We make a studded construction-brick system and want a pneumatic log loader for it: a toy vehicle that picks up small logs with an air-driven grab, lifts them and carries them to a truck. It is for children over nine who want to see real machine functions at work. There is no motor or battery. The child builds it, pushes it, steers it, raises the boom and makes the air, all by hand.

It is built and taken apart without tools, and its pieces must serve in other builds. It is used indoors, among dust and damp fingers, and nobody will oil it. When the hand lets go, the boom must stay up and the grab must keep its grip for a minute.

It must fit our system: 8 mm pitch; heights of 3.2 and 9.6 mm; studs 4.88 mm across and 1.7 mm high in 4.8 mm sockets; round holes of 4.9 mm, 5.8 mm above a brick's base; cross axles of nominal 4.8 mm with 1.8 mm ribs; gears of module 1.

We have the usual toy maker's shop and suppliers: wire and sheet metal work, plastics and rubber moulding, extrusion, machining, printing, welding, plating and packing.

| Target | Value |
|---|---|
| Volume | 200,000 a year |
| Length, width, height in any working position | at most 280, 125, 240 mm |
| Mass | at most 250 g |
| Log | 20 g, carried on a level floor without tipping |
| Lift from the floor | at least 80 mm |
| Grab opening at the tips | at least 65 mm; closes fully |
| Hoisting by hand | at most 1 N and 3 turns or strokes |
| Air | 2 bar working; parts hold 3 bar |
| Push to make air | at most 50 N |
| Full grab stroke at 2 bar | at most 6 pushes |
| Turning radius, at the middle of each axle | at most 170 mm |
| Life | 10,000 grabs |
| Safety | EN 71 |

**Design reasoning**

**What the loads are**

The log weighs 0.2 N. The larger loads come from the child: up to 50 N on the pump, and air at up to 3 bar. The grab will weigh about 29 g and the boom with its valve 17 g. With the log, the moment at the boom's pivot is 0.049 kg × 9.81 × 112 mm + 0.017 kg × 9.81 × 50 mm, or about 62 N mm.

**Reaching the floor and lifting 80 mm**

The boom is a pair of 1x16 beams, 112 mm from pivot to tip. A 1x20 would make the loader 282 mm long at full lock, even with the open grab hanging plumb, over the limit.

The hanging grab is up to 112 mm long, so the pivot stands 101.6 mm high. The fingers then touch the floor with the boom at about 5.5°, and the top stop is at 68.7°: a lift of 112 × (sin 68.7° − sin 5.5°) = 94 mm. Two holes lower, the fingers would touch at 13.5° and the lift would fall to 78 mm.

**Winding the boom, and holding it**

| Drive, on a 24 mm hand wheel | Rim force before friction | Turns for 63° | Result |
|---|---|---|---|
| One 8:24 spur stage | 1.7 N | 0.5 | too heavy |
| Worm on 24 teeth | 0.2 N | 4.2 | too slow |
| Two 8:24 stages | 0.6 N | 1.6 | chosen |

A second air cylinder would also lift the boom, but each lift would cost pump strokes and need another valve.

The last gear turns a crank 32 mm below the pivot. Crank, lift link, boom and tower form a 32 × 32 mm parallelogram, so the boom follows the crank degree for degree. The link carries 62/32 = 1.9 N. 

Spur gears run back, so a loose 1x4 beam hangs from the pivot axle as a pawl on the 24-tooth gear. Hoisting lifts it; a finger lifts it for lowering.

**A grab that hangs freely**

The cylinder hangs from the tip axle and is the grab's spine. Its rod carries both jaws, and a link runs from the tip axle to each. A cylinder on the boom would push the swinging grab aside.

- A stroke of 28 mm swings each jaw from 26° up to 54° down. The tips open to 78 mm and pass each other when shut.
- With a 13 mm bore and 4 mm rod, 2 bar pulls 0.2 × 120 mm² = 24 N, or about 19 N after seal drag.
- Where the tips meet, the rod moves 15.5 mm per radian of jaw, so each tip presses with 19 × 15.5 / (2 × 44.5) = 3.3 N. At a friction of 0.3 the pair holds 2 N, ten times the log.
- Spacers set each jaw 1.5 mm outside the grid, which leaves 3.2 mm between the crossing fingers.

**Air from a thumb**

| Pump bore, 25 mm stroke | Push at 2.5 bar, with 10 N of spring | Pushes for about 14 cm³ of free air |
|---|---|---|
| 10 mm | 30 N | 8 |
| 13 mm | 43 N | 5 |
| 16 mm | 60 N | 3 |

Only 13 mm meets both limits. The cylinder's opening stroke takes 11 cm³ of free air at 2 bar; hoses and dead room take roughly 3 more.

A rubber sleeve over two ports in the plunger should lift at about 2.5 bar, before a hose can blow off. At 3 bar, hoop stress at the cylinder mouth's 0.5 mm edge is 0.3 × 13.8 / (2 × 0.5) = 4 MPa. Even tripled at a port's edge, that is low for ABS, which yields at about 40 MPa.

The valve's rubber slide shuts both cylinder ports when centred, so the grip should stay. Thrown 30° either way, it feeds one port and vents the other.

**Where 50 N of thumb goes**

The pump stands 48 mm behind the front axle on a 76 mm wheelbase, so pressing it can't tip the loader. The rear wheels take 50 × 48/76 = 32 N and push the rear axle's stack up against the deck beams. Studs alone would take that in pull-off. The uprights beside the pump and two tie links, 88 mm behind the front axle, hold the deck down to the rails instead. Each link carries 32 × 28/40/2 = 11 N.

**Steering from behind the pump**

The rear wheels steer. At the front, track arms of 16 mm pointing rearward would put the track rod exactly where the tower stands.

A knob straight above the rack would run into the pump, so it sits 28 mm further back, dressed as a beacon. Two 14-tooth bevels and a shaft under the pump lead to an 8-tooth pinion on the rack. The arms meet the rails at 31.7°: 8.4 mm of rack, or about 120° of beacon each way. Some 20 N mm at each kingpin asks, at full lock, for 40 / (16 × cos 31.7°) = 3 N at the rack and 12 N mm at the beacon.

**Materials and processes**

| Pieces | Material | Process and what it asks |
|---|---|---|
| Beams, bricks, plates, rack, pulleys, rims, bushes, arms, links, connectors | ABS | injection moulding; draft of 0.6° on high walls, side cores for beam holes |
| Barrels, caps, button, check valve seat, valve body and cover, rod eye | ABS | injection moulding; bores on polished cores, held to ±0.08 mm |
| Axles, pins, gears, plunger, piston, valve lever | acetal | injection moulding; slides dry on ABS |
| Beacon lamp | clear PC | injection moulding |
| Tyres | natural rubber | pressed on a loose core |
| Cup, umbrella, sleeve, gland, valve slide | nitrile | pressed |
| Piston rod | stainless 304 | wire, headed, knurled, polished |
| Pump spring | spring steel | coiled, 0.6 mm wire |

The 10 × 1.5 mm O-ring and the 4 × 2 mm silicone hose are bought. There are no cables. Axles are 4.7 mm across: 0.2 mm loose in round holes and 0.04 mm tight in cross holes.

**Building and service**

The factory closes pump, cylinder and valve and fits the tyres. The child builds rails, steering, shaft, deck and pump, then beacon, tower, boom, grab, wheels and hoses. Pins, studs and axles are meant to part by hand. The three air units stay closed.

**Check against the brief**

| Target | Verdict |
|---|---|
| Volume | the processes suit it: every made piece is moulded, headed or coiled; cavities and press hours are still to be worked out |
| Size | width and height met: 110 and 216 mm at most; length 250 mm at full lock with the open grab plumb, and an estimated 265 mm when the hoses hold it forward, to be tested |
| Mass | about 200 g, estimated; to be tested |
| 20 g log | to be tested; estimated to stand on a 4° slope when loaded |
| Lift, opening | met: 94 mm at the stop, 90 mm on the pawl's highest step; 78 mm, and the tips cross |
| Hoisting | turns met, 1.6; force 0.6 N before friction, to be tested |
| Boom stays up | open: let go between two steps, it sinks by up to 29 mm before the pawl holds |
| Grip for a minute | to be tested |
| Air at 2 and 3 bar | barrel stress is low; seals, cap snaps, hoses and relief to be tested |
| Push, number of pushes | 43 N before cup drag, 5; to be tested |
| Turning radius | met: 76/sin 31.7° = 145 mm |
| System fit, no tools | sizes met: 8 mm pitch, studs 4.88 × 1.7 mm, holes 4.9 mm at 5.8 mm, module 1; parting by hand to be tested |
| Dust, damp, no oil | to be tested; the bare pump spring can rust and must become stainless |
| Life, EN 71 | to be tested; the gears are open and the jaws can pinch. Both are worked only by the child's own hand, so they may stay unguarded if the test shows that they can't injure a finger; otherwise they need guards |

Weak spots still open:

- The pawl holds only every 15°, which is 29 mm at the tip. It must move to the lay shaft, for steps of 5°, unless the buyer, still to be asked, takes the coarse ones.
- There is no slip clutch. About 3 N on the hand wheel against the top stop puts 3 × 12 × 9 = 324 N mm into the crank's axle and twists it. A child can push harder, so a clutch must be added before release.
- With a log aboard the rear wheels carry little, so steering grip is poor. Both wheels also turn by the same angle and scrub. Ballast over the rear axle has to be worked out, and the scrub tested on a floor; if it spoils the turn, the track arms must be angled.
- Near the top, stiff hoses hold the grab forward of plumb; softer ones must be tried.
- The fingers press 11 mm apart along the log, so a thin one can turn aslant; the buyer must name the thinnest.

design.py (build123d, millimetres) builds the pieces and their assembly, and ends with product, the parts list, where each made piece names the folder of its shop programs. Its other words: bodies: what moves as one, the first standing still; joins: how the copies of a body hold; joints: a tree, each at 0 in the pose drawn; stops: copies that meet at the end of a range; loops: pins that close a linkage; couples: gears, screws, belts and cables; rolls: how it runs on the floor; springs: their two ends; cables: drawn only; order: each copy with the way it comes from, and how far; show: about six seconds of the product at work; along: threaded on before the wire is fixed; carries: the load of its use; yearly: how many are made in a year; spec: the ratings, loads, sizes and flows of such a product; drives: what moves each axis; tools: tool points with their payload; tolerances: datums, sizes and fits that matter, by piece. Part 1 of 2:

FILE: design.py
"""Pneumatic log loader of studded bricks: hand-wound boom, air-driven grab, rear-wheel steering."""

from collections import defaultdict
from math import acos, asin, atan, cos, degrees, hypot, pi, radians, sin, sqrt, tan

from build123d import *


# ---------------------------------------------------------------- the brick system
PITCH = 8.0
PLAY = 0.1  # each side of a brick stands back from the grid
PLATE = 3.2
BRICK = 3 * PLATE
WIDTH = PITCH - 2 * PLAY
ROOF = 1.2
THIN = 1.0  # a thin wall, floor or land
DRAFT = 0.6  # degrees on high walls
SHUT_OFF = 3.5  # degrees on the sides of an open slot, where the mould's halves meet
LEAD_IN = 0.3
SOCKET = 4.8  # the room that a stud finds between walls, posts and tubes
SOCKET_H = PLATE - ROOF
STUD_D, STUD_H, STUD_BORE = 4.88, 1.7, 3.0  # the standard stud, 0.08 tight in its socket
POST_D = PITCH - SOCKET
TUBE_BORE = 4.4
HOLE_D, HOLE_Z = 4.9, 5.8  # the standard pin hole, and its height above a beam's base
HOLE_TUBE_D = 6.9
COUNTERBORE_D, COUNTERBORE_H = 6.2, 0.8
END_BOSS_H, END_TEETH, END_TOOTH_H = 1.2, 12, 0.7  # under the round ends of a toothed plate

AXLE_D, AXLE_RIB = 4.7, 1.8  # the standard 4.8 cross, less running clearance
GRIP = 0.04  # interference of the axle holes, of pegs and of the rod's socket; the maker holds such faces to 0.02
PIN_BORE, PIN_SLOT_W, PIN_SLOT_H = 3.1, 1.0, 6.0
PIN_COLLAR_D, PIN_LIP_D, PIN_RAMP = 6.0, 5.3, 0.35
PIN_FLATS = 5.4  # across the collar: room for the gate's mark
BUSH_D, BUSH_WAIST, BUSH_FLANGE = 7.4, 6.5, 1.1
HALF_BUSH = PITCH / 2 - 2 * PLAY
SPACER_BUSH = 5.3  # backs the beacon's bevel gear, and parts the jaws
TIE_L, TIE_EYE_D, TIE_PEG_H = 4 * PITCH, 7.2, 4.8
SLIT_W, SLIT_L = 1.0, 4.4
EYE_D = 7.8
CONNECTOR_L, CONNECTOR_FLOOR, CONNECTOR_STUDS = 12.0, 5.0, 11.2

# ---------------------------------------------------------------- gears, module 1
MODULE, PRESSURE_ANGLE, THINNING = 1.0, 20, 0.12
PINION_TEETH, GEAR_TEETH, BEVEL_TEETH, RACK_TEETH = 8, 24, 14, 10
SHIFT = 0.3  # pinions out, wheels and rack in
PINION_ROOT, PINION_TIP, PINION_FACE = 3.15, 5.2, 5.2
GEAR_ROOT, GEAR_TIP, GEAR_FACE, GEAR_RIM, GEAR_WEB, GEAR_BOSS_D = 10.5, 12.7, 6.0, 9.4, 1.8, 7.0
CROWN_BACK, CROWN_RIM_H, CROWN_WEB, CROWN_CONE = 1.2, 2.8, 1.5, 1.4
BEVEL_D, BEVEL_H = 15.2, 4.0
RACK_ROOT, RACK_TIP, RACK_THINNING = 3.5, 5.7, 0.25
TOOTH_PHASE = 3.0  # degrees from the outer gear's cross to the middle of a tooth
PULLEY_D, PULLEY_GROOVE, PULLEY_RIM, PULLEY_HOLES = 24.0, 0.6, 10.4, 6

# ---------------------------------------------------------------- wheels and steering
TYRE_D, TYRE_W, TYRE_BLOCKS = 43.2, 13.0, 30
TREAD_DEPTH, TREAD_GAP, TREAD_MIDDLE, TYRE_SHOULDER = 1.2, 1.7, 3.8, 0.8
TYRE_WALL, TYRE_STRETCH = 1.8, 0.7
RIM_D, RIM_INSET, RIM_RIDGE, RIM_LIP = 30.0, 2.0, 1.0, 1.2
RIM_WEB_Z, RIM_WEB, RIM_FLOOR_D, RIM_BOSS_D, RIM_HUB_D, RIM_HOLES = 3.5, 1.4, 25.2, 6.8, 7.3, 6
ARM_L, ARM_T, ARM_WEB = 2 * PITCH, 4.0, 2.6
KINGPIN_BODY_D, KINGPIN_BODY_H, KINGPIN_H, KINGPIN_BORE = 7.0, 11.4, 18.0, 2.8
TRACK_PIN_SHANK, TRACK_PIN_NECK, TRACK_PIN_NECK_D = 7.6, 3.8, 7.2
ROUND_D, ROUND_WALL, ROUND_NOTCH = 2 * PITCH - 2 * PLAY, 1.3, 4.0

# ---------------------------------------------------------------- pump and cylinder
FOOT_W = 2 * PITCH - 2 * PLAY
BARREL_D, NECK_D, CAP_TOP = 15.2, 15.0, 1.4
BORE, BORE_DRAFT = 13.0, 0.05  # moulded to size on a polished core; degrees
SEAL_BAND = 0.08  # plus or minus, on the bores and on the piston's groove
MOUTH_D, MOUTH_L = 13.8, 1.5  # the bore's lead-in, wider than the seals
PORT_RELIEF, PORT_RELIEF_W = 0.25, 2.0  # keeps the upper port's edge off the O-ring as it goes in
CAP_BORE = NECK_D + PLAY
CAP_D = CAP_BORE + 2 * THIN  # wider than the foot, so that its wall fills
PUMP_L, CYLINDER_L = 48.0, 50.0
LUG_D, WINDOW_D, PUMP_LUG_H, CYLINDER_LUG_H = 4.0, 4.4, 0.5, 0.75
NIPPLE_D, NIPPLE_L, AIR_D, NIPPLE_COLLAR_D, NIPPLE_COLLAR_H = 3.2, 6.0, 1.2, 5.0, 0.8  # takes 4 x 2 hose
RISER_X = 4.6  # the air way from the foot's nipple up into the bore
STROKE = 28.0
ROD_D, ROD_L = 4.0, 44.0
ROD_END_D, ROD_END_L, ROD_CONE = 3.0, 3.0, 1.0
ROD_CLEAR, CAP_BOSS_D, CAP_BOSS_H = 0.3, 8.0, 0.8
SPRING_SEAT_D, SPRING_SEAT_H = 11.0, 0.3
ROD_EYE_NECK_D, ROD_EYE_FLOOR = 5.0, 3.4
PISTON_D, PISTON_HUB_D, PISTON_NOSE, PISTON_LAND, PISTON_FLOOR = 12.7, 6.0, 0.6, 1.3, 1.8
PISTON_STOP_D, PISTON_NOTCH = 10.0, 2.0
ORING_BORE, ORING_CORD, ORING_GROOVE_D, ORING_GROOVE_W = 10.0, 1.5, 10.6, 2.0  # a soft ring, 50 Shore A: it slides lightly at 18% of squeeze
GLAND_FLANGE, GLAND_BEAD, GLAND_PLUG, GLAND_SQUEEZE = 1.0, 0.3, 1.4, 0.15
GLAND_HEEL_D, GLAND_LIP = 4.5, 0.8
PUMP_MOUTH, CYLINDER_MOUTH = PUMP_L - CAP_TOP, CYLINDER_L - CAP_TOP - GLAND_FLANGE  # where the barrels end
PISTON_H = CYLINDER_MOUTH - STROKE - BRICK
TOP_PORT_Z = CYLINDER_L - BRICK / 2
PLUNGER_D, PLUNGER_RIB = 6.4, 2.4
GUIDE_H = 2.6
RELIEF_BORE, RELIEF_WALL, RELIEF_L, RELIEF_PORT_D = 3.8, 0.9, 2.6, 1.0  # the relief sleeve, before it is stretched on
HEAD_D, HEAD_H, HEAD_NECK_D, HEAD_KNOB_D, HEAD_KNOB_H = 12.6, 1.4, 4.4, 5.8, 2.4
HEAD_FLATS = 12.0  # keep the gate's mark off the bore
CUP_BASE, CUP_H, CUP_ROOT, CUP_LIP, SQUEEZE = 1.2, 4.5, 0.75, 0.85, 0.2
SEAT_SKIRT, SEAT_T, SEAT_WALL, SEAT_COLLAR_D, SEAT_COLLAR_BORE, SEAT_COLLAR_H, SEAT_PORTS = 1.6, 1.6, 0.9, 5.6, 3.4, 1.2, 3.6
SEAT_BORE, SEAT_SHEAR = 12.4, 0.2  # the step at the pump's floor, and the interference that melts as the seat is welded in
UMBRELLA_D, UMBRELLA_T, UMBRELLA_STEM_D, UMBRELLA_BULB_D = 9.6, 0.9, 2.0, 2.8
BUTTON_D, BUTTON_Z, BUTTON_WALL, BUTTON_TOP = 15.8, 79.6, 1.2, 1.8  # BUTTON_Z: its rim above the pump's base
BUTTON_BOSS_D, BUTTON_SEAT, CATCH_W, CATCH_Z = 7.2, 3.4, 2.0, 5.6
PRONG_D, PRONG_L, PRONG_SLOT_H, BARB, BARB_W, BARB_ANGLE = 5.0, 4.8, 8.5, 0.4, 1.6, 70  # the plunger's end
BUTTON_GROOVES, BUTTON_GROOVE_W, BUTTON_GROOVE_H, BUTTON_GROOVE_PITCH, BUTTON_WINDOW_D = 3, 1.6, 0.6, 3.6, 4.0
SPRING_WIRE, SPRING_D, SPRING_COILS, SPRING_FREE = 0.6, 8.6, 10, 53.0
SPRING_Z = PUMP_L + SPRING_SEAT_H
SPRING_FITTED = BUTTON_Z + BRICK - BUTTON_TOP - SPRING_Z
PLUNGER_Z = PUMP_MOUTH - GUIDE_H  # the top of its head, at rest
PLUNGER_L = SPRING_Z + SPRING_FITTED - PLUNGER_Z  # from there to the tips of its prongs
PUMP_STROKE = PLUNGER_Z - (HEAD_H + CUP_BASE + HEAD_KNOB_H) - (BRICK + SEAT_SKIRT + SEAT_T + SEAT_COLLAR_H)

# ---------------------------------------------------------------- valve
VALVE_L, VALVE_WALL, VALVE_PIVOT = 2 * BRICK + PLATE, 1.2, 1.6  # the pivot lies above the case's middle
LEVER_L, LEVER_THROW = 17.0, 30
VALVE_POST_D, LEVER_HUB_D = 3.6, 6.4
PORT_R, PORT_ANGLE = 5.4, 54
SLIDE_W, SLIDE_ANGLE, SLIDE_T, SLIDE_SQUEEZE, POCKET_ANGLE, POCKET_H = 2.9, 70, 3.0, 0.3, 37, 1.5
SLIDE_CHAMFER, PORT_CHAMFER = 0.2, 0.1
COVER_PEG_D, COVER_PEG_H, COVER_BOSS_D = 1.6, 2.0, 3.4  # COVER_PEG_D: of the pegs' holes
COVER_SHEAR, COVER_WELD_H = 0.3, 1.0  # the step at each peg's root: the interference that melts as the cover is welded on, and its height
RECESS_W, RECESS_ANGLE = 3.4, 71
SECTOR_R, SECTOR_ANGLE, SECTOR_GAP, SECTOR_CORE = 7.9, 84, 0.4, 1.5
VALVE_ROOM = WIDTH / 2 - VALVE_WALL
VALVE_REAR, VALVE_FRONT = -VALVE_L / 2 + SOCKET_H + THIN, VALVE_L / 2 - VALVE_WALL
HOSE_D = 4.0

ON_BASE = (Align.CENTER, Align.CENTER, Align.MIN)
ALONG_X, ALONG_Y = (0, 90, 0), (90, 0, 0)


def polar(radius, angle):
    return radius * cos(radians(angle)), radius * sin(radians(angle))


def lean(height, angle=DRAFT):
    """What a wall of that height loses to the draft."""
    return height * tan(radians(angle))


# ================================================================ sections and features that many pieces share
def cross(d=AXLE_D, rib=AXLE_RIB):
    """The section of a cross axle."""
    with BuildSketch() as section:
        Rectangle(2 * d, rib)
        Rectangle(rib, 2 * d)
        Circle(d / 2, mode=Mode.INTERSECT)
    return section.sketch


def cross_hole():
    """The standard axle hole: its cross carries the torque, and its grip only keeps the piece in place."""
    return cross(AXLE_D - GRIP, AXLE_RIB - GRIP)


def turned(*points):
    """A body of revolution about Z through (radius, z) points."""
    with BuildPart() as body:
        with BuildSketch(Plane.XZ):
            with BuildLine():
                Polyline(*points, close=True)
            make_face()
        revolve(axis=Axis.Z)
    return body.part


def mirrored(half, *middle):
    """A whole profile from its upper half, and any points on z = 0."""
    return [*middle, *half, *[(r, -z) for r, z in reversed(half)]]


def stud(hollow=False):
    r, bore = STUD_D / 2, STUD_BORE / 2 if hollow else 0
    return turned((bore, 0), (r, 0), (r, STUD_H - LEAD_IN), (r - LEAD_IN / 2, STUD_H), (bore, STUD_H))


def pin_hole(width=WIDTH, drafted=False):
    """The room of a pin hole with both counterbores, along Z; drafted from its middle where the mould's halves form it."""
    r, wide, face = HOLE_D / 2, COUNTERBORE_D / 2, width / 2 + PLAY
    step = width / 2 - COUNTERBORE_H
    half = [(r + drafted * lean(step), step), (wide, step), (wide + drafted * lean(face - step), face), (0, face)]
    return turned(*mirrored(half, *[(r, 0)] * drafted))


def tube():
    """Stands between four studs, and is hollowed where it grips them."""
    with BuildSketch() as section:
        Circle(HOLE_TUBE_D / 2)
        with GridLocations(PITCH, PITCH, 2, 2):
            Circle(SOCKET / 2, mode=Mode.SUBTRACT)
    return section.sketch


def socket(length, rows=1):
    """What is hollow under a plate or brick: studs are gripped between its walls and its posts or tubes."""
    with BuildSketch() as section:
        Rectangle((length - 1) * PITCH + SOCKET, (rows - 1) * PITCH + SOCKET)
        if length > 1:
            with GridLocations(PITCH, PITCH, length - 1, 1):
                if rows == 1:
                    Circle(POST_D / 2, mode=Mode.SUBTRACT)
                else:
                    add(tube(), mode=Mode.SUBTRACT)
                    Circle(TUBE_BORE / 2)
    return section.sketch


def eye(d=EYE_D):
    """A round eye one brick wide, drafted both ways from its middle."""
    r, face = d / 2, WIDTH / 2
    return turned((0, -face), (r - lean(face), -face), (r, 0), (r - lean(face), face), (0, face))


def snap_end(shank_d, start, end):
    """(radius, z) points of a pin's shank from start to its tip. The lip springs into a counterbore, and has a ramp for each way."""
    root = end - COUNTERBORE_H
    return [(shank_d / 2, start), (shank_d / 2, root), (PIN_LIP_D / 2 + PLAY / 4, root + PIN_RAMP), (AXLE_D / 2, end)]


def snap_slot(shank_d, end):
    """What is cut from a pin's end: the slot, and the sides of the lip, which is no wider than the shank once the slot closes."""
    with BuildPart() as room:
        with BuildSketch(Plane.XY.offset(end)):
            Circle(PITCH / 2)
            SlotCenterToCenter(PIN_LIP_D - shank_d, shank_d, mode=Mode.SUBTRACT)
        extrude(amount=2 * COUNTERBORE_H, both=True)
        with Locations((0, 0, end)):
            Box(PIN_SLOT_W, PITCH, 2 * PIN_SLOT_H)
    return room.part


def nipple(root=LEAD_IN):
    """Takes a hose; it stands on z = 0, and its root reaches into the wall below."""
    r = NIPPLE_D / 2
    return turned((0, -root), (r, -root), (r - lean(NIPPLE_L), NIPPLE_L - 2 * LEAD_IN), (r - LEAD_IN, NIPPLE_L), (0, NIPPLE_L))


# ================================================================ plates, bricks and beams
def block(length, rows=1, height=PLATE, holed=False):
    with BuildPart() as piece:
        with BuildSketch():
            Rectangle(length * PITCH - 2 * PLAY, rows * PITCH - 2 * PLAY)
        extrude(amount=height, taper=DRAFT)
        extrude(socket(length, rows), SOCKET_H, mode=Mode.SUBTRACT)
        if height > PLATE:
            extrude(Pos(0, 0, SOCKET_H) * socket(length, rows), height - PLATE, taper=DRAFT, mode=Mode.SUBTRACT)
        with Locations((0, 0, height)), GridLocations(PITCH, PITCH, length, rows):
            add(stud())
        if holed:
            with GridLocations(PITCH, PITCH, length - 1, 1):
                Cone(HOLE_D / 2, HOLE_D / 2 + lean(height), height, align=ON_BASE, mode=Mode.SUBTRACT)
    return piece.part


def beam(length):
    """A brick with hollow studs and a pin hole between each two of them."""
    r, rise = HOLE_TUBE_D / 2, BRICK - HOLE_Z - ROOF / 2
    with BuildPart() as piece:
        with BuildSketch():
            Rectangle(length * PITCH - 2 * PLAY, WIDTH)
        extrude(amount=BRICK, taper=DRAFT)
        with BuildSketch():
            Rectangle((length - 1) * PITCH + SOCKET, SOCKET)
        extrude(amount=SOCKET_H, mode=Mode.SUBTRACT)
        with BuildSketch(Plane.XY.offset(SOCKET_H)):
            Rectangle((length - 1) * PITCH + SOCKET, SOCKET)
        extrude(amount=BRICK - PLATE, taper=DRAFT, mode=Mode.SUBTRACT)
        with BuildSketch(Plane.XZ):  # a tube round each hole, hung from the roof
            with Locations((0, HOLE_Z)), GridLocations(PITCH, PITCH, length - 1, 1):
                Circle(r)
                Polygon((-r, 0), (r, 0), (r + lean(rise), rise), (-r - lean(rise), rise), align=None)
        extrude(amount=SOCKET / 2 + ROOF / 2, both=True)
        with GridLocations(PITCH, PITCH, length - 1, 1):
            Cylinder(POST_D / 2, HOLE_Z - HOLE_D / 2, align=ON_BASE)
        with Locations((0, 0, HOLE_Z)), GridLocations(PITCH, PITCH, length - 1, 1):
            add(pin_hole(), rotation=ALONG_Y, mode=Mode.SUBTRACT)
        with Locations((0, 0, BRICK)), GridLocations(PITCH, PITCH, length, 1):
            add(stud(hollow=True))
    return piece.part


def make_beam_1x2():
    return beam(2)


def make_beam_1x4():
    return beam(4)


def make_beam_1x6():
    return beam(6)


def make_beam_1x8():
    return beam(8)


def make_beam_1x12():
    return beam(12)


def make_beam_1x14():
    return beam(14)


def make_beam_1x16():
    return beam(16)


def make_brick_1x1():
    return block(1, height=BRICK)


def make_brick_1x2():
    return block(2, height=BRICK)


def make_brick_1x4():
    return block(4, height=BRICK)


def make_plate_1x2():
    return block(2)


def make_plate_1x4():
    return block(4)


def make_plate_1x6():
    return block(6)


def make_plate_1x8():
    return block(8)


def make_plate_2x4():
    return block(4, 2)


def make_holed_plate_2x4():
    return block(4, 2, holed=True)


def make_holed_plate_2x8():
    return block(8, 2, holed=True)


def make_toothed_plate():
    """1x8, with a pin hole in each round end and a ring of teeth under it."""
    ends = [(-3.5 * PITCH, 0), (3.5 * PITCH, 0)]
    with BuildPart() as piece:
        with BuildSketch():
            SlotCenterToCenter(7 * PITCH, WIDTH)
        extrude(amount=PLATE, taper=DRAFT)
        extrude(socket(6), SOCKET_H, mode=Mode.SUBTRACT)
        with Locations((0, 0, PLATE)), GridLocations(PITCH, PITCH, 6, 1):
            add(stud(hollow=True))
        with BuildSketch():
            with Locations(*ends):
                Circle(BUSH_D / 2)
        extrude(amount=-END_BOSS_H)
        with BuildSketch(Plane.XY.offset(-END_BOSS_H)):
            with Locations(*ends), PolarLocations(BUSH_D / 2, END_TEETH):
                Circle(SLIT_W / 2)
        extrude(amount=END_TOOTH_H, mode=Mode.SUBTRACT)
        with Locations((0, 0, PLATE)), Locations(*ends):
            CounterBoreHole(HOLE_D / 2, COUNTERBORE_D / 2, COUNTERBORE_H)
    return piece.part


# ================================================================ axles, pins, bushes and connectors
def axle(length):
    r, end = AXLE_D / 2, length * PITCH / 2 - PLAY
    with BuildPart() as piece:
        extrude(cross(), end, both=True)
        add(turned((0, -end), (r - LEAD_IN, -end), (r + LEAD_IN, 4 * LEAD_IN - end), (r + LEAD_IN, end - 4 * LEAD_IN), (r - LEAD_IN, end),
                   (0, end)), mode=Mode.INTERSECT)
    return piece.part


def make_axle_4():
    return axle(4)


def make_axle_6():
    return axle(6)


def make_axle_8():
    return axle(8)


def make_axle_10():
    return axle(10)


def pin(shank_d):
    """A tube with a collar in the middle and a slotted, lipped end on each side."""
    end = PITCH - PLAY
    half = [(PIN_COLLAR_D / 2, COUNTERBORE_H), *snap_end(shank_d, COUNTERBORE_H, end), (PIN_BORE / 2, end)]
    with BuildPart() as piece:
        add(turned(*mirrored(half)))
        with GridLocations(PIN_FLATS + THIN, PITCH, 2, 1):
            Box(THIN, PITCH, PITCH, mode=Mode.SUBTRACT)
        for tip in (end, -end):
            add(snap_slot(shank_d, tip), mode=Mode.SUBTRACT)
    return piece.part


def make_pin():
    return pin(AXLE_D)


def make_friction_pin():
    """Its slotted ends spring, so it can be tighter than a solid fit."""
    return pin(HOLE_D + 2 * GRIP)


def make_track_pin():
    """A cross shank for the steering arm, a grooved neck on which the track rod rests, and a snap end; z = 0 on the arm."""
    r, neck = TRACK_PIN_NECK_D / 2, TRACK_PIN_NECK
    end = neck + END_BOSS_H + PLATE + PLAY
    floor = end - PIN_SLOT_H - THIN
    with BuildPart() as piece:
        extrude(cross(), -TRACK_PIN_SHANK)
        add(turned((0, 0), (r, 0), (r, THIN), (COUNTERBORE_D / 2, neck / 2), (r, neck - THIN), (r, neck), *snap_end(AXLE_D, neck, end),
                   (PIN_BORE / 2, end), (PIN_BORE / 2, floor), (0, floor)))
        add(snap_slot(AXLE_D, end), mode=Mode.SUBTRACT)
    return piece.part


def make_bush():
    r, waist, face = BUSH_D / 2, BUSH_WAIST / 2, WIDTH / 2
    half = [(waist, face - BUSH_FLANGE - LEAD_IN), (r, face - BUSH_FLANGE), (r, face), (0, face)]
    with BuildPart() as piece:
        add(turned(*mirrored(half)))
        extrude(cross_hole(), face, both=True, mode=Mode.SUBTRACT)
        Box(SLIT_W, PITCH, SLIT_L, mode=Mode.SUBTRACT)
        with BuildSketch(Plane.XY.offset(-face)):  # one flange is notched to sit between four studs
            with GridLocations(PITCH, PITCH, 2, 2):
                Circle(SOCKET / 2 - PLAY)
        extrude(amount=BUSH_FLANGE + LEAD_IN, mode=Mode.SUBTRACT)
    return piece.part


def grooved_bush(length):
    r, face = BUSH_D / 2, length / 2
    with BuildPart() as piece:
        add(turned((0, -face), (r, -face), (r, THIN - face), (BUSH_WAIST / 2, 0), (r, face - THIN), (r, face), (0, face)))
        extrude(cross_hole(), face, both=True, mode=Mode.SUBTRACT)
    return piece.part


def make_half_bush():
    return grooved_bush(HALF_BUSH)


def make_spacer_bush():
    return grooved_bush(SPACER_BUSH)


def make_tie_link():
    """An eye with an axle hole, and along X one with a hollow peg for a beam's hole"""
    peg, tip, room = HOLE_D / 2 + GRIP, WIDTH / 2 + TIE_PEG_H, PIN_BORE / 2
    with BuildPart() as piece:
        with BuildSketch():
            Rectangle(TIE_L, ARM_WEB, align=(Align.MIN, Align.CENTER))
        extrude(amount=WIDTH / 2 - THIN, both=True, taper=DRAFT)
        with Locations((0, 0, 0), (TIE_L, 0, 0)):
            add(eye(TIE_EYE_D))
        extrude(cross_hole(), WIDTH / 2, both=True, mode=Mode.SUBTRACT)
        for way in (1, -1):  # a lead-in for the axle at each end
            add(turned((0, way * ARM_T / 2), (AXLE_D / 2 + PLAY / 2, way * ARM_T / 2), (AXLE_D / 2 + LEAD_IN, way * WIDTH / 2), (0, way * WIDTH / 2)),
                mode=Mode.SUBTRACT)
        with Locations((TIE_L, 0, 0)):
            add(turned((0, WIDTH / 2), (peg, WIDTH / 2), (peg - lean(TIE_PEG_H - LEAD_IN), tip - LEAD_IN), (peg - LEAD_IN, tip), (0, tip)))
            add(turned((0, -WIDTH / 2), (room, -WIDTH / 2), (room - lean(WIDTH / 2 + tip), tip), (0, tip)), mode=Mode.SUBTRACT)
    return piece.part


def make_connector():
    """An eye about Z with a stud on each side, and a slit socket for an axle along X."""
    shank, collar = BUSH_WAIST / 2, BUSH_D / 2
    with BuildPart() as piece:
        add(eye())
        add(turned((0, 0), (shank, 0), (shank, CONNECTOR_L - BUSH_FLANGE), (collar, CONNECTOR_L - BUSH_FLANGE), (collar, CONNECTOR_L),
                   (0, CONNECTOR_L)), rotation=ALONG_X)
        Cylinder(STUD_D / 2, CONNECTOR_STUDS, rotation=ALONG_Y)
        add(pin_hole(drafted=True), mode=Mode.SUBTRACT)
        extrude(Plane.YZ.offset(CONNECTOR_FLOOR) * cross_hole(), CONNECTOR_L, mode=Mode.SUBTRACT)
        with Locations(((CONNECTOR_FLOOR + CONNECTOR_L - BUSH_FLANGE) / 2, 0, 0)):
            Box(SLIT_L, SLIT_W, PITCH, mode=Mode.SUBTRACT)
    return piece.part


# ================================================================ gears
def half_tooth(teeth, shift, radius):
    """Half the angle that an involute tooth fills at that radius, in degrees; flanks run radially inside the base circle."""
    alpha = radians(PRESSURE_ANGLE)
    base = teeth * MODULE / 2 * cos(alpha)
    here = acos(min(base / radius, 1))
    thickness = MODULE * (pi / 2 + 2 * shift * tan(alpha)) - THINNING
    return degrees(thickness / (teeth * MODULE) + tan(alpha) - alpha - tan(here) + here)


def toothed(teeth, root, flank):
    """A ring of teeth, the first on +X; flank: three (radius, half angle) from the base circle to the tip."""
    step = 360 / teeth
    (low, wide), (tip, narrow) = flank[0], flank[-1]
    with BuildSketch() as section:
        with BuildLine():
            for k in range(teeth):
                at = k * step
                for side in (-1, 1):
                    if low > root:
                        Line(polar(root, at + side * wide), polar(low, at + side * wide))
                    ThreePointArc(*[polar(r, at + side * half) for r, half in flank])
                Line(polar(tip, at - narrow), polar(tip, at + narrow))
                ThreePointArc(polar(root, at + wide), polar(root, at + step / 2), polar(root, at + step - wide))
        make_face()
    return section.sketch


def spur(teeth, shift, root, tip):
    base = teeth * MODULE / 2 * cos(radians(PRESSURE_ANGLE))
    return toothed(teeth, root, [(r, half_tooth(teeth, shift, r)) for r in (base, (base + tip) / 2, tip)])


def make_pinion():
    with BuildPart() as piece:
        extrude(spur(PINION_TEETH, SHIFT, PINION_ROOT, PINION_TIP), PINION_FACE / 2, both=True)
        Cylinder(PINION_ROOT, WIDTH)
        extrude(cross_hole(), WIDTH / 2, both=True, mode=Mode.SUBTRACT)
    return piece.part


def make_gear():
    """24 teeth, four pin holes in bosses, and a further axle slot on each side of the hub."""
    with BuildPart() as piece:
        extrude(Rot(0, 0, TOOTH_PHASE) * spur(GEAR_TEETH, -SHIFT, GEAR_ROOT, GEAR_TIP), GEAR_FACE / 2, both=True)
        with Locations((0, 0, (WIDTH + GEAR_WEB) / 2), (0, 0, -(WIDTH + GEAR_WEB) / 2)):
            Cylinder(GEAR_RIM, WIDTH, mode=Mode.SUBTRACT)
        with BuildSketch():
            Circle(BUSH_WAIST / 2)
            with GridLocations(PITCH, PITCH, 2, 2):
                Circle(GEAR_BOSS_D / 2)
        extrude(amount=WIDTH / 2, both=True)
        with BuildSketch():
            add(cross_hole())
            with GridLocations(PITCH, PITCH, 2, 2):
                Circle(HOLE_D / 2)
            with PolarLocations(PITCH, 2):
                SlotOverall(AXLE_D + 1, AXLE_RIB - LEAD_IN, rotation=90)
                Rectangle(AXLE_D / 2, AXLE_RIB - LEAD_IN, align=(Align.MAX, Align.CENTER))
        extrude(amount=WIDTH / 2, both=True, mode=Mode.SUBTRACT)
    return piece.part


def make_crown_wheel():
    """24 teeth that stand on toward -Z as a crown; the back is a shallow cone."""
    face, hub, rim = WIDTH / 2, BUSH_WAIST / 2, CROWN_BACK - CROWN_RIM_H
    crest = CROWN_BACK + CROWN_CONE
    with BuildPart() as piece:
        extrude(Pos(0, 0, CROWN_BACK) * spur(GEAR_TEETH, -SHIFT, GEAR_ROOT, GEAR_TIP), -(CROWN_BACK + face - 2 * PLAY))
        add(turned((0, CROWN_BACK), (GEAR_ROOT - LEAD_IN, CROWN_BACK), (hub, crest), (0, crest)))
        add(turned((0, -face), (GEAR_ROOT + LEAD_IN, -face), (GEAR_ROOT + PLAY, rim), (GEAR_RIM, rim), (GEAR_RIM, CROWN_BACK - CROWN_WEB),
                   (hub, crest - CROWN_WEB), (0, crest - CROWN_WEB)), mode=Mode.SUBTRACT)
        add(turned((0, -face), (hub, -face), (hub + lean(2 * face), CROWN_BACK), (hub, face), (0, face)))
        with PolarLocations((hub + GEAR_RIM) / 2, 4, 45):
            Cylinder(PIN_BORE / 2, WIDTH, mode=Mode.SUBTRACT)
        extrude(cross_hole(), face, both=True, mode=Mode.SUBTRACT)
    return piece.part


def make_bevel_gear():
    """A mitre gear: its back on z = 0, the apex of its cone one pitch above."""
    cone = BEVEL_TEETH * MODULE / 2 / sin(radians(45))
    virtual = 2 * cone / MODULE

    def section(z):
        reach = lambda rise: (PITCH - z) * tan(radians(45) + atan(rise / cone))
        flank = [(reach(rise), half_tooth(virtual, 0, cone + rise) * virtual / BEVEL_TEETH) for rise in (-0.6 * MODULE, 0.2 * MODULE, 0.9 * MODULE)]
        return Pos(0, 0, z) * toothed(BEVEL_TEETH, reach(-1.1 * MODULE), flank)

    with BuildPart() as piece:
        loft([section(0), section(BEVEL_H)], ruled=True)
        Cone(BEVEL_D / 2, BEVEL_D / 2 - lean(BEVEL_H), BEVEL_H, align=ON_BASE, mode=Mode.INTERSECT)
        extrude(cross_hole(), BEVEL_H, mode=Mode.SUBTRACT)
    return piece.part


def make_rack():
    """A 1x4 plate with teeth in place of studs."""
    slope = tan(radians(PRESSURE_ANGLE))
    line = BRICK + HOLE_Z - 2 * PLATE - (PINION_TEETH / 2 + SHIFT) * MODULE  # where tooth and gap are alike
    foot = pi * MODULE / 2 - RACK_THINNING + 2 * (line - RACK_ROOT) * slope
    with BuildPart() as piece:
        with BuildSketch(Plane.XZ):
            Rectangle(4 * PITCH, RACK_ROOT, align=(Align.CENTER, Align.MIN))
            with Locations((0, RACK_ROOT)), GridLocations(pi * MODULE, PITCH, RACK_TEETH, 1):
                Trapezoid(foot, RACK_TIP - RACK_ROOT, 90 - PRESSURE_ANGLE, align=(Align.CENTER, Align.MIN))
        extrude(amount=PITCH / 2, both=True)
        with BuildSketch():
            Rectangle(4 * PITCH - 2 * PLAY, WIDTH)
        extrude(amount=RACK_TIP, taper=DRAFT, mode=Mode.INTERSECT)
        extrude(socket(4), SOCKET_H, mode=Mode.SUBTRACT)
    return piece.part


def make_pulley():
    """A belt wheel with six pin holes; it serves as hand wheel and as crank disc."""
    r, face = PULLEY_D / 2, HALF_BUSH / 2
    with BuildPart() as piece:
        add(turned((0, -face), (r, -face), (r, THIN - face), (r - PULLEY_GROOVE, 0), (r, face - THIN), (r, face), (0, face)))
        with BuildSketch(Plane.XY.offset(face), Plane.XY.offset(-face)):
            Circle(PULLEY_RIM)
            Circle(BUSH_WAIST / 2, mode=Mode.SUBTRACT)
            with PolarLocations(PITCH, PULLEY_HOLES):
                Circle(COUNTERBORE_D / 2)
        extrude(amount=COUNTERBORE_H, both=True, mode=Mode.SUBTRACT)
        with PolarLocations(PITCH, PULLEY_HOLES):
            Cylinder(HOLE_D / 2, HALF_BUSH, mode=Mode.SUBTRACT)
        extrude(cross_hole(), face, both=True, mode=Mode.SUBTRACT)
    return piece.part


# ================================================================ wheels, steering and beacon
def make_rim():
    """z = 0 at the pin's collar, the dish open toward +Z."""
    r, inner, outer = RIM_D / 2, RIM_INSET, RIM_INSET + TYRE_W
    ridge, flank, floor = r + RIM_RIDGE, TYRE_WALL + PLAY, RIM_WEB_Z + RIM_WEB
    crown, boss = ridge - lean(TYRE_W / 2), PITCH - PLAY - floor
    with BuildPart() as piece:
        add(turned((0, RIM_WEB_Z), (r - RIM_LIP, RIM_WEB_Z), (r - RIM_LIP, inner), (r, inner), (r, inner + flank), (crown, inner + flank),
                   (ridge, (inner + outer) / 2),
                   (crown, outer - flank), (r, outer - flank), (r, outer), (r - RIM_LIP, outer), (RIM_FLOOR_D / 2, floor), (0, floor)))
        with Locations((0, 0, floor)), PolarLocations(PITCH, RIM_HOLES):
            Cone(RIM_BOSS_D / 2 + lean(boss), RIM_BOSS_D / 2, boss, align=ON_BASE)
        with Locations((0, 0, PITCH / 2)):
            add(eye(RIM_HUB_D))
            add(pin_hole(drafted=True), mode=Mode.SUBTRACT)
        with PolarLocations(PITCH, RIM_HOLES):
            Cone(HOLE_D / 2 - lean(PITCH / 2), HOLE_D / 2 + lean(PITCH / 2), PITCH, align=ON_BASE, mode=Mode.SUBTRACT)
    return piece.part


def tyre_room():
    """What is hollow in a tyre, from bead to bead."""
    room, bead, side = TYRE_D / 2 - TREAD_DEPTH - TYRE_WALL, (RIM_D - TYRE_STRETCH) / 2, TYRE_W / 2
    flank = side - TYRE_WALL
    return turned(*mirrored([(room, flank - TYRE_SHOULDER), (room - TYRE_SHOULDER, flank), (bead, flank), (bead, side), (0, side)]))


def make_tyre():
    """A hollow tyre whose beads grip the rim; three rows of blocks, the middle one staggered."""
    r, side = TYRE_D / 2, TYRE_W / 2

    def gaps(start):
        with BuildSketch() as ring:
            with PolarLocations(r, TYRE_BLOCKS, start):
                Rectangle(2 * TREAD_DEPTH, TREAD_GAP)
        return ring.sketch

    with BuildPart() as piece:
        add(turned(*mirrored([(r, side - TYRE_SHOULDER), (r - TYRE_SHOULDER, side), (0, side)])))
        add(tyre_room(), mode=Mode.SUBTRACT)
        extrude(gaps(180 / TYRE_BLOCKS), TREAD_MIDDLE / 2, both=True, mode=Mode.SUBTRACT)
        for way in (1, -1):
            extrude(Pos(0, 0, way * TREAD_MIDDLE / 2) * gaps(0), way * side, mode=Mode.SUBTRACT)
    return piece.part


def make_steering_arm():
    """Kingpin along Z, a hole along Y for the wheel's pin, and the arm toward -X. One piece serves both sides."""
    body, shoulder, end = KINGPIN_BODY_D / 2, KINGPIN_BODY_H / 2, KINGPIN_H / 2
    half = [(body - lean(shoulder), shoulder), (AXLE_D / 2, shoulder), (AXLE_D / 2, end - LEAD_IN), (AXLE_D / 2 - LEAD_IN, end), (KINGPIN_BORE / 2, end),
            (KINGPIN_BORE / 2 - lean(end), HOLE_D / 2 + THIN), (0, HOLE_D / 2 + THIN)]
    with BuildPart() as piece:
        add(turned(*mirrored(half, (body, 0))))
        Cylinder(EYE_D / 2, WIDTH, rotation=ALONG_Y)
        with BuildSketch():
            Rectangle(ARM_L, ARM_WEB, align=(Align.MAX, Align.CENTER))
            with Locations((-ARM_L, 0)):
                Circle(BUSH_D / 2)
        extrude(amount=ARM_T / 2, both=True)
        add(pin_hole(), rotation=ALONG_Y, mode=Mode.SUBTRACT)
        extrude(Pos(-ARM_L, 0) * cross_hole(), ARM_T, both=True, mode=Mode.SUBTRACT)
    return piece.part


def notches():
    """Where a round piece's wall passes the four studs under it."""
    with BuildSketch() as section:
        with PolarLocations(hypot(PITCH, PITCH) / 2, 4, 45):
            Circle(SOCKET / 2)
            Rectangle(SOCKET, ROUND_NOTCH, align=(Align.MIN, Align.CENTER))
    return section.sketch


def round_block(height, studded=True):
    """A round 2x2 piece, with a tube in its middle."""
    r, room, post, deep = ROUND_D / 2, ROUND_D / 2 - ROUND_WALL, HOLE_TUBE_D / 2, height - ROOF
    with BuildPart() as piece:
        Cone(r, r - lean(height), height, align=ON_BASE)
        if studded:
            with Locations((0, 0, height)), GridLocations(PITCH, PITCH, 2, 2):
                add(stud())
            Cone(r, r - lean(height + STUD_H), height + STUD_H, align=ON_BASE, mode=Mode.INTERSECT)
        add(turned((post, 0), (room, 0), (room - lean(deep), deep), (post + lean(deep), deep)), mode=Mode.SUBTRACT)
        extrude(notches(), SOCKET_H, mode=Mode.SUBTRACT)
    return piece.part


def make_round_plate():
    with BuildPart() as piece:
        add(round_block(PLATE))
        extrude(cross_hole(), PLATE, mode=Mode.SUBTRACT)
    return piece.part


def make_round_brick():
    with BuildPart() as piece:
        add(round_block(BRICK))
        extrude(cross(AXLE_D + 3 * PLAY, AXLE_RIB + 3 * PLAY), BRICK, taper=DRAFT, mode=Mode.SUBTRACT)
    return piece.part


def make_round_tile():
    with BuildPart() as piece:
        add(round_block(PLATE, studded=False))
        fillet(piece.edges().sort_by(Axis.Z)[-1], LEAD_IN)
        Cylinder(TUBE_BORE / 2, SOCKET_H, align=ON_BASE, mode=Mode.SUBTRACT)
    return piece.part


# ================================================================ pump and cylinder
def lugs(way, height):
    """Two round catches about z = 0, ramped toward the barrel's mouth."""
    with BuildPart() as pair:
        Cylinder(LUG_D / 2, 2 * CAP_D, rotation=way)
        Cone(NECK_D / 2 + height, NECK_D / 2, LUG_D + 2 * PLAY, mode=Mode.INTERSECT)
    return pair.part


def bore(mouth, *floor):
    """The room in a barrel: from the (radius, z) points of its floor up to the lead-in at its mouth."""
    top = mouth - MOUTH_L
    return turned((0, BRICK), *floor, (BORE / 2 + lean(top - floor[-1][1], BORE_DRAFT), top), (MOUTH_D / 2, mouth), (0, mouth))


def pump_bore():
    """Steps in at the floor, so that the check valve's seat goes down without touching the face that the cup runs on."""
    step = BRICK + SEAT_SKIRT + SEAT_T - LEAD_IN
    return bore(PUMP_MOUTH, (SEAT_BORE / 2, BRICK), (SEAT_BORE / 2, step), (BORE / 2, step + LEAD_IN))


def cylinder_bore():
    """The upper port opens into a shallow groove, which runs out in the lead-in."""
    wide, start = BORE / 2 + PORT_RELIEF, TOP_PORT_Z - AIR_D
    with BuildPart() as room:
        add(turned((0, start - MOUTH_L), (BORE / 2 - PLAY, start - MOUTH_L), (wide, start), (wide, CYLINDER_MOUTH), (0, CYLINDER_MOUTH)))
        Box(BORE, PORT_RELIEF_W, CYLINDER_L, align=(Align.MAX, Align.CENTER, Align.MIN), mode=Mode.INTERSECT)
        add(bore(CYLINDER_MOUTH, (BORE / 2, BRICK)))
    return room.part


def barrel(length, mouth, room, catches, top_port):
    """A square foot that fits four studs and has a cross hole, under a round barrel; nipples point to -X."""
    seam, side = length - BRICK, FOOT_W / 2
    middle = seam + BRICK / 2
    with BuildPart() as piece:
        with BuildSketch(Plane.XZ):
            Rectangle(FOOT_W, 2 * BRICK)
        extrude(amount=side, both=True, taper=DRAFT)
        split(bisect_by=Plane.XY)
        add(turned((0, BRICK - ROOF), (BARREL_D / 2, BRICK - ROOF), (BARREL_D / 2, seam), (NECK_D / 2, seam),
                   (NECK_D / 2 - lean(mouth - seam), mouth), (0, mouth)))
        with Locations((0, 0, middle)):
            add(catches)
        with Locations(Location((-side, 0, HOLE_Z), (0, -90, 0))):
            add(nipple())
            Cylinder(NIPPLE_COLLAR_D / 2, 2 * NIPPLE_COLLAR_H)
        if top_port:
            with Locations(Location((-side, 0, middle), (0, -90, 0))):
                add(nipple(root=THIN))
        with BuildSketch():  # two ribs, in line with the nipple, part the sockets of the two rows of studs
            with GridLocations(PITCH, PITCH, 1, 2):
                Rectangle(PITCH + SOCKET, SOCKET)
            Rectangle(PITCH + SOCKET, POST_D - 2 * THIN)
        extrude(amount=SOCKET_H, mode=Mode.SUBTRACT)
        with BuildSketch(Plane.XY.offset(SOCKET_H)):  # cored out on both sides of the cross hole
            Rectangle(PITCH + SOCKET, PITCH + SOCKET)
            Rectangle(HOLE_TUBE_D, FOOT_W, mode=Mode.SUBTRACT)
            Rectangle(FOOT_W, POST_D, mode=Mode.SUBTRACT)
        extrude(amount=BRICK - PLATE, taper=DRAFT, mode=Mode.SUBTRACT)
        with Locations((0, 0, HOLE_Z)):
            add(pin_hole(FOOT_W, drafted=True), rotation=ALONG_Y, mode=Mode.SUBTRACT)
        add(room, mode=Mode.SUBTRACT)
        with Locations((-RISER_X, 0, HOLE_Z - AIR_D)):
            Cylinder(AIR_D / 2 + PLAY, BRICK, align=ON_BASE, mode=Mode.SUBTRACT)
        with Locations([(-RISER_X, 0, z) for z in ((HOLE_Z, middle) if top_port else (HOLE_Z,))]):
            Cylinder(AIR_D / 2, FOOT_W, rotation=(0, -90, 0), align=ON_BASE, mode=Mode.SUBTRACT)
    return piece.part


def make_pump_barrel():
    return barrel(PUMP_L, PUMP_MOUTH, pump_bore(), lugs(ALONG_X, PUMP_LUG_H), top_port=False)


def make_cylinder_barrel():
    """Its lugs lie against the lower edge of the cap's windows, so that the gland stays squeezed."""
    catches = Pos(0, 0, (LUG_D - WINDOW_D + PLAY) / 2) * lugs(ALONG_Y, CYLINDER_LUG_H)
    return barrel(CYLINDER_L, CYLINDER_MOUTH, cylinder_bore(), catches, top_port=True)


def cap(guide_d, way):
    """z = 0 at its rim. The barrel's two lugs snap into its windows."""
    r, room, deep = CAP_D / 2, CAP_BORE / 2, BRICK - CAP_TOP
    with BuildPart() as piece:
        add(turned((room, 0), (r, 0), (r - lean(BRICK), BRICK - LEAD_IN), (r - lean(BRICK) - LEAD_IN, BRICK), (guide_d / 2, BRICK), (guide_d / 2, deep),
                   (room - lean(deep), deep)))
        with Locations((0, 0, BRICK / 2)):
            Cylinder(WINDOW_D / 2, 2 * CAP_D, rotation=way, mode=Mode.SUBTRACT)
    return piece.part


def make_pump_cap():
    """A sleeve under its top guides the plunger; the spring stands on a low boss."""
    guide, deep = (PLUNGER_D + ROD_CLEAR) / 2, BRICK - CAP_TOP
    with BuildPart() as piece:
        add(cap(2 * guide, ALONG_X))
        add(turned((guide, deep), (guide, deep - GUIDE_H), (guide + ROOF, deep - GUIDE_H), (guide + ROOF, deep)))
        add(turned((guide, BRICK), (SPRING_SEAT_D / 2, BRICK), (SPRING_SEAT_D / 2 - LEAD_IN, BRICK + SPRING_SEAT_H), (guide, BRICK + SPRING_SEAT_H)))
    return piece.part


def cap_slot():
    """Lets the cap pass the barrel's upper nipple."""
    r = NIPPLE_D / 2 + 2 * PLAY
    side, rise = polar(r, SHUT_OFF)
    top = BRICK / 2 + rise
    mouth = side + lean(top, SHUT_OFF)
    with BuildSketch(Plane.YZ) as section:
        with BuildLine():
            Polyline((-side, top), (-mouth, 0), (mouth, 0), (side, top))
            ThreePointArc((side, top), (0, BRICK / 2 + r), (-side, top))
        make_face()
    return section.sketch


def make_cylinder_cap():
    guide = (ROD_D + ROD_CLEAR) / 2
    with BuildPart() as piece:
        add(cap(2 * guide, ALONG_Y))
        add(turned((guide, BRICK), (CAP_BOSS_D / 2, BRICK), (CAP_BOSS_D / 2 - LEAD_IN, BRICK + CAP_BOSS_H), (guide, BRICK + CAP_BOSS_H)))
        extrude(cap_slot(), -CAP_D, mode=Mode.SUBTRACT)
    return piece.part


def make_piston():
    """z = 0 where its nose meets the barrel's floor. A notched ring stops it against the gland, clear of the lip."""
    r, hub, low = PISTON_D / 2, PISTON_HUB_D / 2, PISTON_NOSE + PISTON_LAND
    high, rod, stop = low + ORING_GROOVE_W, (ROD_END_D - GRIP) / 2, PISTON_STOP_D / 2
    back, shoulder = high + PISTON_LAND, PISTON_FLOOR + ROD_END_L
    with BuildPart() as piece:
        add(turned((0, 0), (hub, 0), (hub, PISTON_NOSE), (r - LEAD_IN, PISTON_NOSE), (r, PISTON_NOSE + LEAD_IN), (r, low), (ORING_GROOVE_D / 2, low),
                   (ORING_GROOVE_D / 2, high), (r, high), (r, back), (stop + lean(PISTON_H - back), back), (stop, PISTON_H), (stop - THIN, PISTON_H),
                   (stop - THIN - lean(PISTON_H - low), low), (hub, low), (hub - lean(PISTON_H - low), shoulder + ROD_CONE),
                   (ROD_D / 2, shoulder + ROD_CONE), (rod, shoulder), (rod, PISTON_FLOOR), (0, PISTON_FLOOR)))
        with Locations((0, 0, PISTON_H)):
            Box(PISTON_D, PISTON_NOTCH, 2 * PISTON_NOTCH, mode=Mode.SUBTRACT)
    return piece.part


def make_o_ring():
    with BuildPart() as piece:
        Torus((ORING_BORE + ORING_CORD) / 2, ORING_CORD / 2)
    return piece.part


def rod_profile():
    """(radius, z) from end to end: each end is stepped down, so that its knurl passes the gland's lip without touching it."""
    end = [(0, 0), (ROD_END_D / 2 - LEAD_IN, 0), (ROD_END_D / 2, LEAD_IN), (ROD_END_D / 2, ROD_END_L), (ROD_D / 2, ROD_END_L + ROD_CONE)]
    return [*end, *[(r, ROD_L - z) for r, z in reversed(end)]]


def make_piston_rod():
    """Both ends are knurled to hold in the piston and the eye; the knurls aren't drawn"""
    with BuildPart() as piece:
        add(turned(*rod_profile()))
    return piece.part


def make_rod_eye():
    """An eye about Z, moulded onto the end of the rod, which lies along X."""
    with BuildPart() as piece:
        add(eye(BUSH_D))
        Cylinder(ROD_EYE_NECK_D / 2, ROD_EYE_FLOOR + ROD_END_L + ROD_CONE, rotation=ALONG_X, align=ON_BASE)
        add(pin_hole(drafted=True), mode=Mode.SUBTRACT)
        with Locations((ROD_EYE_FLOOR, 0, 0)):
            add(make_piston_rod(), rotation=ALONG_X, mode=Mode.SUBTRACT)
    return piece.part


def make_gland():
    """A thin lip, which the air presses onto the rod, and a ring that plugs the barrel's mouth. z = 0 on the barrel's end, where the cap presses the flange's bead."""
    flange, heel, lip = NECK_D / 2 - PLAY, GLAND_HEEL_D / 2, ROD_D / 2 - GLAND_SQUEEZE
    plug, nose, bead = MOUTH_D / 2 + GLAND_SQUEEZE, BORE / 2 + GLAND_SQUEEZE, GLAND_FLANGE + GLAND_BEAD
    with BuildPart() as piece:
        add(turned((heel, GLAND_FLANGE), (heel, 0), (lip, -GLAND_PLUG), (lip + GLAND_LIP, -GLAND_PLUG), (heel + GLAND_LIP, 0), (nose - THIN, 0),
                   (nose - GLAND_LIP, -GLAND_PLUG), (nose, -GLAND_PLUG), (plug, 0), (flange, 0), (flange, bead), (BORE / 2, bead),
                   (BORE / 2 - LEAD_IN, GLAND_FLANGE)))
    return piece.part


def make_plunger():
    """z = 0 on top of its head, which the cap stops. Air comes in along the ribs; two barbed prongs hold the button, which pushes on their tips.
    A bore through the head leads to two ports under the relief sleeve."""
    head, neck, knob, groove = HEAD_D / 2, HEAD_NECK_D / 2, HEAD_KNOB_D / 2, -HEAD_H - CUP_BASE
    nose, catch = groove - HEAD_KNOB_H, BUTTON_Z + CATCH_Z - CATCH_W / 2 + 2 * PLAY - PLUNGER_Z
    land = RELIEF_L + 2 * PLAY
    with BuildPart() as piece:
        extrude(Pos(0, 0, land) * cross(PLUNGER_D, PLUNGER_RIB), PLUNGER_L - PRONG_L - land)
        extrude(Pos(0, 0, land) * cross(PRONG_D, PLUNGER_RIB), PLUNGER_L - land)
        with BuildSketch(Plane.XZ):
            with Locations((0, catch)):
                Trapezoid(PRONG_D + 2 * BARB, BARB_W, BARB_ANGLE, align=(Align.CENTER, Align.MIN))
        extrude(amount=BARB_W / 2, both=True)
        with Locations((0, 0, PLUNGER_L)):
            Box(PLUNGER_RIB, PITCH, 2 * PRONG_SLOT_H, mode=Mode.SUBTRACT)
        add(turned((0, land), (neck, land), (neck, 0), (head, 0), (head, -HEAD_H), (neck, -HEAD_H), (neck, groove), (knob, groove),
                   (knob, groove - THIN), (neck, nose), (AIR_D / 2, nose), (AIR_D / 2 - lean(land - nose), land - 2 * LEAD_IN), (0, land - 2 * LEAD_IN)))
        with GridLocations(HEAD_FLATS + THIN, PITCH, 2, 1):
            Box(THIN, PITCH, PITCH, mode=Mode.SUBTRACT)
        with Locations((0, 0, land / 2)):
            Cylinder(RELIEF_PORT_D / 2, PLUNGER_D, rotation=ALONG_Y, mode=Mode.SUBTRACT)
    return piece.part


def make_relief_sleeve():
    """Stretched by 16% onto the plunger, it presses on the ports with 2.5 bar; more than that lifts it, and the air leaves along the ribs."""
    with BuildPart() as piece:
        Cylinder(RELIEF_BORE / 2 + RELIEF_WALL, RELIEF_L, align=ON_BASE)
        Cylinder(RELIEF_BORE / 2, RELIEF_L, align=ON_BASE, mode=Mode.SUBTRACT)
    return piece.part

def make_cup_seal():
    """Pressure under it spreads its lip; on the way up the long lip gives and lets air in. z = 0 against the plunger's head."""
    neck, heel, lip = HEAD_NECK_D / 2 - SQUEEZE, HEAD_D / 2 - PLAY, BORE / 2 + SQUEEZE
    with BuildPart() as piece:
        add(turned((neck, 0), (heel, 0), (lip, -CUP_H), (lip - CUP_LIP, -CUP_H), (heel - CUP_ROOT, -CUP_BASE), (neck, -CUP_BASE)))
    return piece.part


def make_valve_seat():
    """Welded by ultrasound, in a shear joint, into the step at the pump's floor; its collar stops the plunger. Air goes down through two holes, which the umbrella covers from below."""
    r, top = (SEAT_BORE + SEAT_SHEAR) / 2, SEAT_SKIRT + SEAT_T
    collar, room, stem = SEAT_COLLAR_D / 2, SEAT_COLLAR_BORE / 2, UMBRELLA_STEM_D / 2
    with BuildPart() as piece:
        add(turned((r - SEAT_WALL, 0), (r - LEAD_IN, 0), (r, LEAD_IN), (r, top), (collar, top), (collar, top + SEAT_COLLAR_H),
                   (room, top + SEAT_COLLAR_H), (room, top), (stem, top), (stem, SEAT_SKIRT), (r - SEAT_WALL, SEAT_SKIRT)))
        with PolarLocations(SEAT_PORTS, 2, 90):
            Cylinder(AIR_D / 2, top, align=ON_BASE, mode=Mode.SUBTRACT)
    return piece.part


def make_umbrella():
    """The pump's outlet check; z = 0 under the seat, on which its rim presses."""
    r, stem, bulb = UMBRELLA_D / 2, UMBRELLA_STEM_D / 2, UMBRELLA_BULB_D / 2
    with BuildPart() as piece:
        add(turned((0, -UMBRELLA_T - PLAY), (stem, -UMBRELLA_T - PLAY), (r, SQUEEZE - UMBRELLA_T), (r, SQUEEZE), (SEAT_PORTS + AIR_D / 2, 0), (stem, 0),
                   (stem, SEAT_T), (bulb, SEAT_T), (bulb, SEAT_T + LEAD_IN), (stem - LEAD_IN, SEAT_T + THIN), (0, SEAT_T + THIN)))
    return piece.part


def make_button():
    """z = 0 at its rim; the spring seats round the boss inside, and the plunger's barbs catch in the boss's cross hole."""
    r, deep = BUTTON_D / 2, BRICK - BUTTON_TOP
    room, boss = r - BUTTON_WALL, BUTTON_BOSS_D / 2
    with BuildPart() as piece:
        Cone(r, r - lean(BRICK), BRICK, align=ON_BASE)
        fillet(piece.edges().sort_by(Axis.Z)[-1], BUTTON_GROOVE_H)
        add(turned((0, 0), (room, 0), (room - lean(deep), deep), (boss + lean(deep - BUTTON_SEAT), deep), (boss, BUTTON_SEAT),
                   (0, BUTTON_SEAT)), mode=Mode.SUBTRACT)
        extrude(cross(PRONG_D + PLAY, PLUNGER_RIB + PLAY), deep, mode=Mode.SUBTRACT)
        with Locations((0, 0, BRICK)), GridLocations(BUTTON_GROOVE_PITCH, PITCH, BUTTON_GROOVES, 1):
            Box(BUTTON_GROOVE_W, BUTTON_D, 2 * BUTTON_GROOVE_H, mode=Mode.SUBTRACT)
        with Locations((0, 0, CATCH_Z)):
            Box(BUTTON_D, CATCH_W, CATCH_W, mode=Mode.SUBTRACT)
            with PolarLocations(r, 2):
                Cylinder(BUTTON_WINDOW_D / 2, 3 * BUTTON_WALL, rotation=ALONG_X, mode=Mode.SUBTRACT)
    return piece.part


def make_spring():
    """The room that its coils take, at the fitted length."""
    with BuildPart() as piece:
        Cylinder(SPRING_D / 2, SPRING_FITTED, align=ON_BASE)
        Cylinder(SPRING_D / 2 - SPRING_WIRE, SPRING_FITTED, align=ON_BASE, mode=Mode.SUBTRACT)
    return piece.part


# ================================================================ valve: origin on the pivot, studs +X, lever +Y, nipples +Z
PORTS = [polar(PORT_R, -90 + angle) for angle in (-PORT_ANGLE, 0, PORT_ANGLE)]  # rear, supply, front
COVER_CORNERS = [(x, VALVE_WALL + THIN - VALVE_PIVOT - FOOT_W / 2) for x in (VALVE_REAR + THIN, VALVE_FRONT - THIN)]
COVER_PEGS = [(x, y, -VALVE_ROOM) for x, y in ((0, 0), *COVER_CORNERS)]  # in the lever's post, and in two corners of the case


def fan(inner, outer, angle):
    """Part of a ring that reaches that angle to each side of -Y."""
    with BuildSketch() as section:
        with BuildLine():
            for r in (inner, outer):
                CenterArc((0, 0), r, -90 - angle, 2 * angle)
            for side in (-angle, angle):
                Line(polar(inner, side - 90), polar(outer, side - 90))
        make_face()
    return section.sketch


def lever_slot():
    """Its ends stop the lever."""
    half = AXLE_D / 2 + lean((WIDTH + AXLE_RIB) / 2, SHUT_OFF) - PLAY
    reach = lambda y: y * tan(radians(LEVER_THROW)) + half / cos(radians(LEVER_THROW))
    with BuildSketch() as section:
        Polygon((-reach(0), 0), (reach(0), 0), (reach(PITCH), PITCH), (-reach(PITCH), PITCH), align=None)
    return section.sketch


def make_valve_body():
    face, middle = WIDTH / 2, (VALVE_REAR + VALVE_FRONT) / 2
    with BuildPart() as piece:
        with BuildSketch(Plane.XY.offset(-face)):
            with Locations((0, -VALVE_PIVOT)):
                Rectangle(VALVE_L + PITCH, FOOT_W)
        extrude(amount=WIDTH, taper=DRAFT)
        Box(VALVE_L, 2 * FOOT_W, WIDTH, mode=Mode.INTERSECT)
        with BuildSketch(Plane.XY.offset(-face)):
            with Locations((middle, -VALVE_PIVOT)):
                Rectangle(VALVE_FRONT - VALVE_REAR, FOOT_W - 2 * VALVE_WALL)
        extrude(amount=face + VALVE_ROOM, taper=DRAFT, mode=Mode.SUBTRACT)
        extrude(Pos(0, 0, -face) * lever_slot(), face + VALVE_ROOM, taper=SHUT_OFF, mode=Mode.SUBTRACT)
        with Locations((middle, 0, -face)):  # the cover's recess
            Box(VALVE_FRONT - VALVE_REAR, 2 * FOOT_W, VALVE_WALL, align=ON_BASE, mode=Mode.SUBTRACT)
        Cone(VALVE_POST_D / 2 - lean(2 * VALVE_ROOM), VALVE_POST_D / 2, 2 * VALVE_ROOM)
        with Locations(*COVER_CORNERS):
            Cone(COVER_BOSS_D / 2, COVER_BOSS_D / 2 + lean(2 * VALVE_ROOM), 2 * VALVE_ROOM)
        with Locations(*COVER_PEGS):
            Cylinder(COVER_PEG_D / 2, COVER_PEG_H + LEAD_IN, align=ON_BASE, mode=Mode.SUBTRACT)
        extrude(Plane.YZ.offset(-VALVE_L / 2) * Pos(-VALVE_PIVOT, 0) * socket(2), SOCKET_H, mode=Mode.SUBTRACT)
        with Locations([(VALVE_L / 2, y - VALVE_PIVOT, 0) for y in (-PITCH / 2, PITCH / 2)]):
            add(stud(hollow=True), rotation=ALONG_X)
        with Locations([(x, y, face) for x, y in PORTS]):
            add(nipple())
            Cone(AIR_D / 2 - lean(2 * NIPPLE_L), AIR_D / 2, 2 * NIPPLE_L, mode=Mode.SUBTRACT)
        with Locations([(x, y, VALVE_ROOM) for x, y in PORTS]):  # broken edges for the slide to pass over
            Cone(AIR_D / 2 + PORT_CHAMFER / 2, AIR_D / 2 - PORT_CHAMFER, PORT_CHAMFER, align=ON_BASE, mode=Mode.SUBTRACT)
    return piece.part


def make_valve_cover():
    """Three stepped pegs hold it against the slide: their tips locate it, and their roots are welded in by ultrasound, in shear joints.
    The melt runs past the tips into the holes' ends."""
    root, r = (COVER_PEG_D + COVER_SHEAR) / 2, (COVER_PEG_D - PLAY) / 2
    with BuildPart() as piece:
        with Locations(((VALVE_REAR + VALVE_FRONT) / 2, -VALVE_PIVOT, -WIDTH / 2)):
            Box(VALVE_FRONT - VALVE_REAR - PLAY, FOOT_W, VALVE_WALL, align=ON_BASE)
        with Locations(*COVER_PEGS):
            add(turned((0, 0), (root, 0), (root, COVER_WELD_H), (r, COVER_WELD_H), (r, COVER_PEG_H - LEAD_IN), (r - LEAD_IN, COVER_PEG_H), (0, COVER_PEG_H)))
    return piece.part


def slide_recess():
    """Wider and longer than the slide, which needs room to bulge."""
    return fan(PORT_R - RECESS_W / 2, PORT_R + RECESS_W / 2, RECESS_ANGLE)


SLIDE_FLOOR = VALVE_ROOM + SLIDE_SQUEEZE - SLIDE_T


def make_valve_lever():
    """A cross stalk on a hub; the sector under it carries the rubber slide and rides on the cover. Both faces are greased."""
    with BuildPart() as piece:
        with BuildSketch(Plane.XY.offset(-VALVE_ROOM)):
            Circle(LEVER_HUB_D / 2)
            add(fan(VALVE_POST_D / 2, SECTOR_R, SECTOR_ANGLE))
        extrude(amount=2 * VALVE_ROOM - SECTOR_GAP)
        extrude(Plane.XZ * cross(), -LEVER_L)
        Cylinder(VALVE_POST_D / 2 + PLAY, WIDTH, mode=Mode.SUBTRACT)
        extrude(Pos(0, 0, SLIDE_FLOOR) * slide_recess(), SLIDE_T, mode=Mode.SUBTRACT)
        extrude(Pos(0, 0, -VALVE_ROOM) * slide_recess(), SECTOR_CORE, mode=Mode.SUBTRACT)
    return piece.part
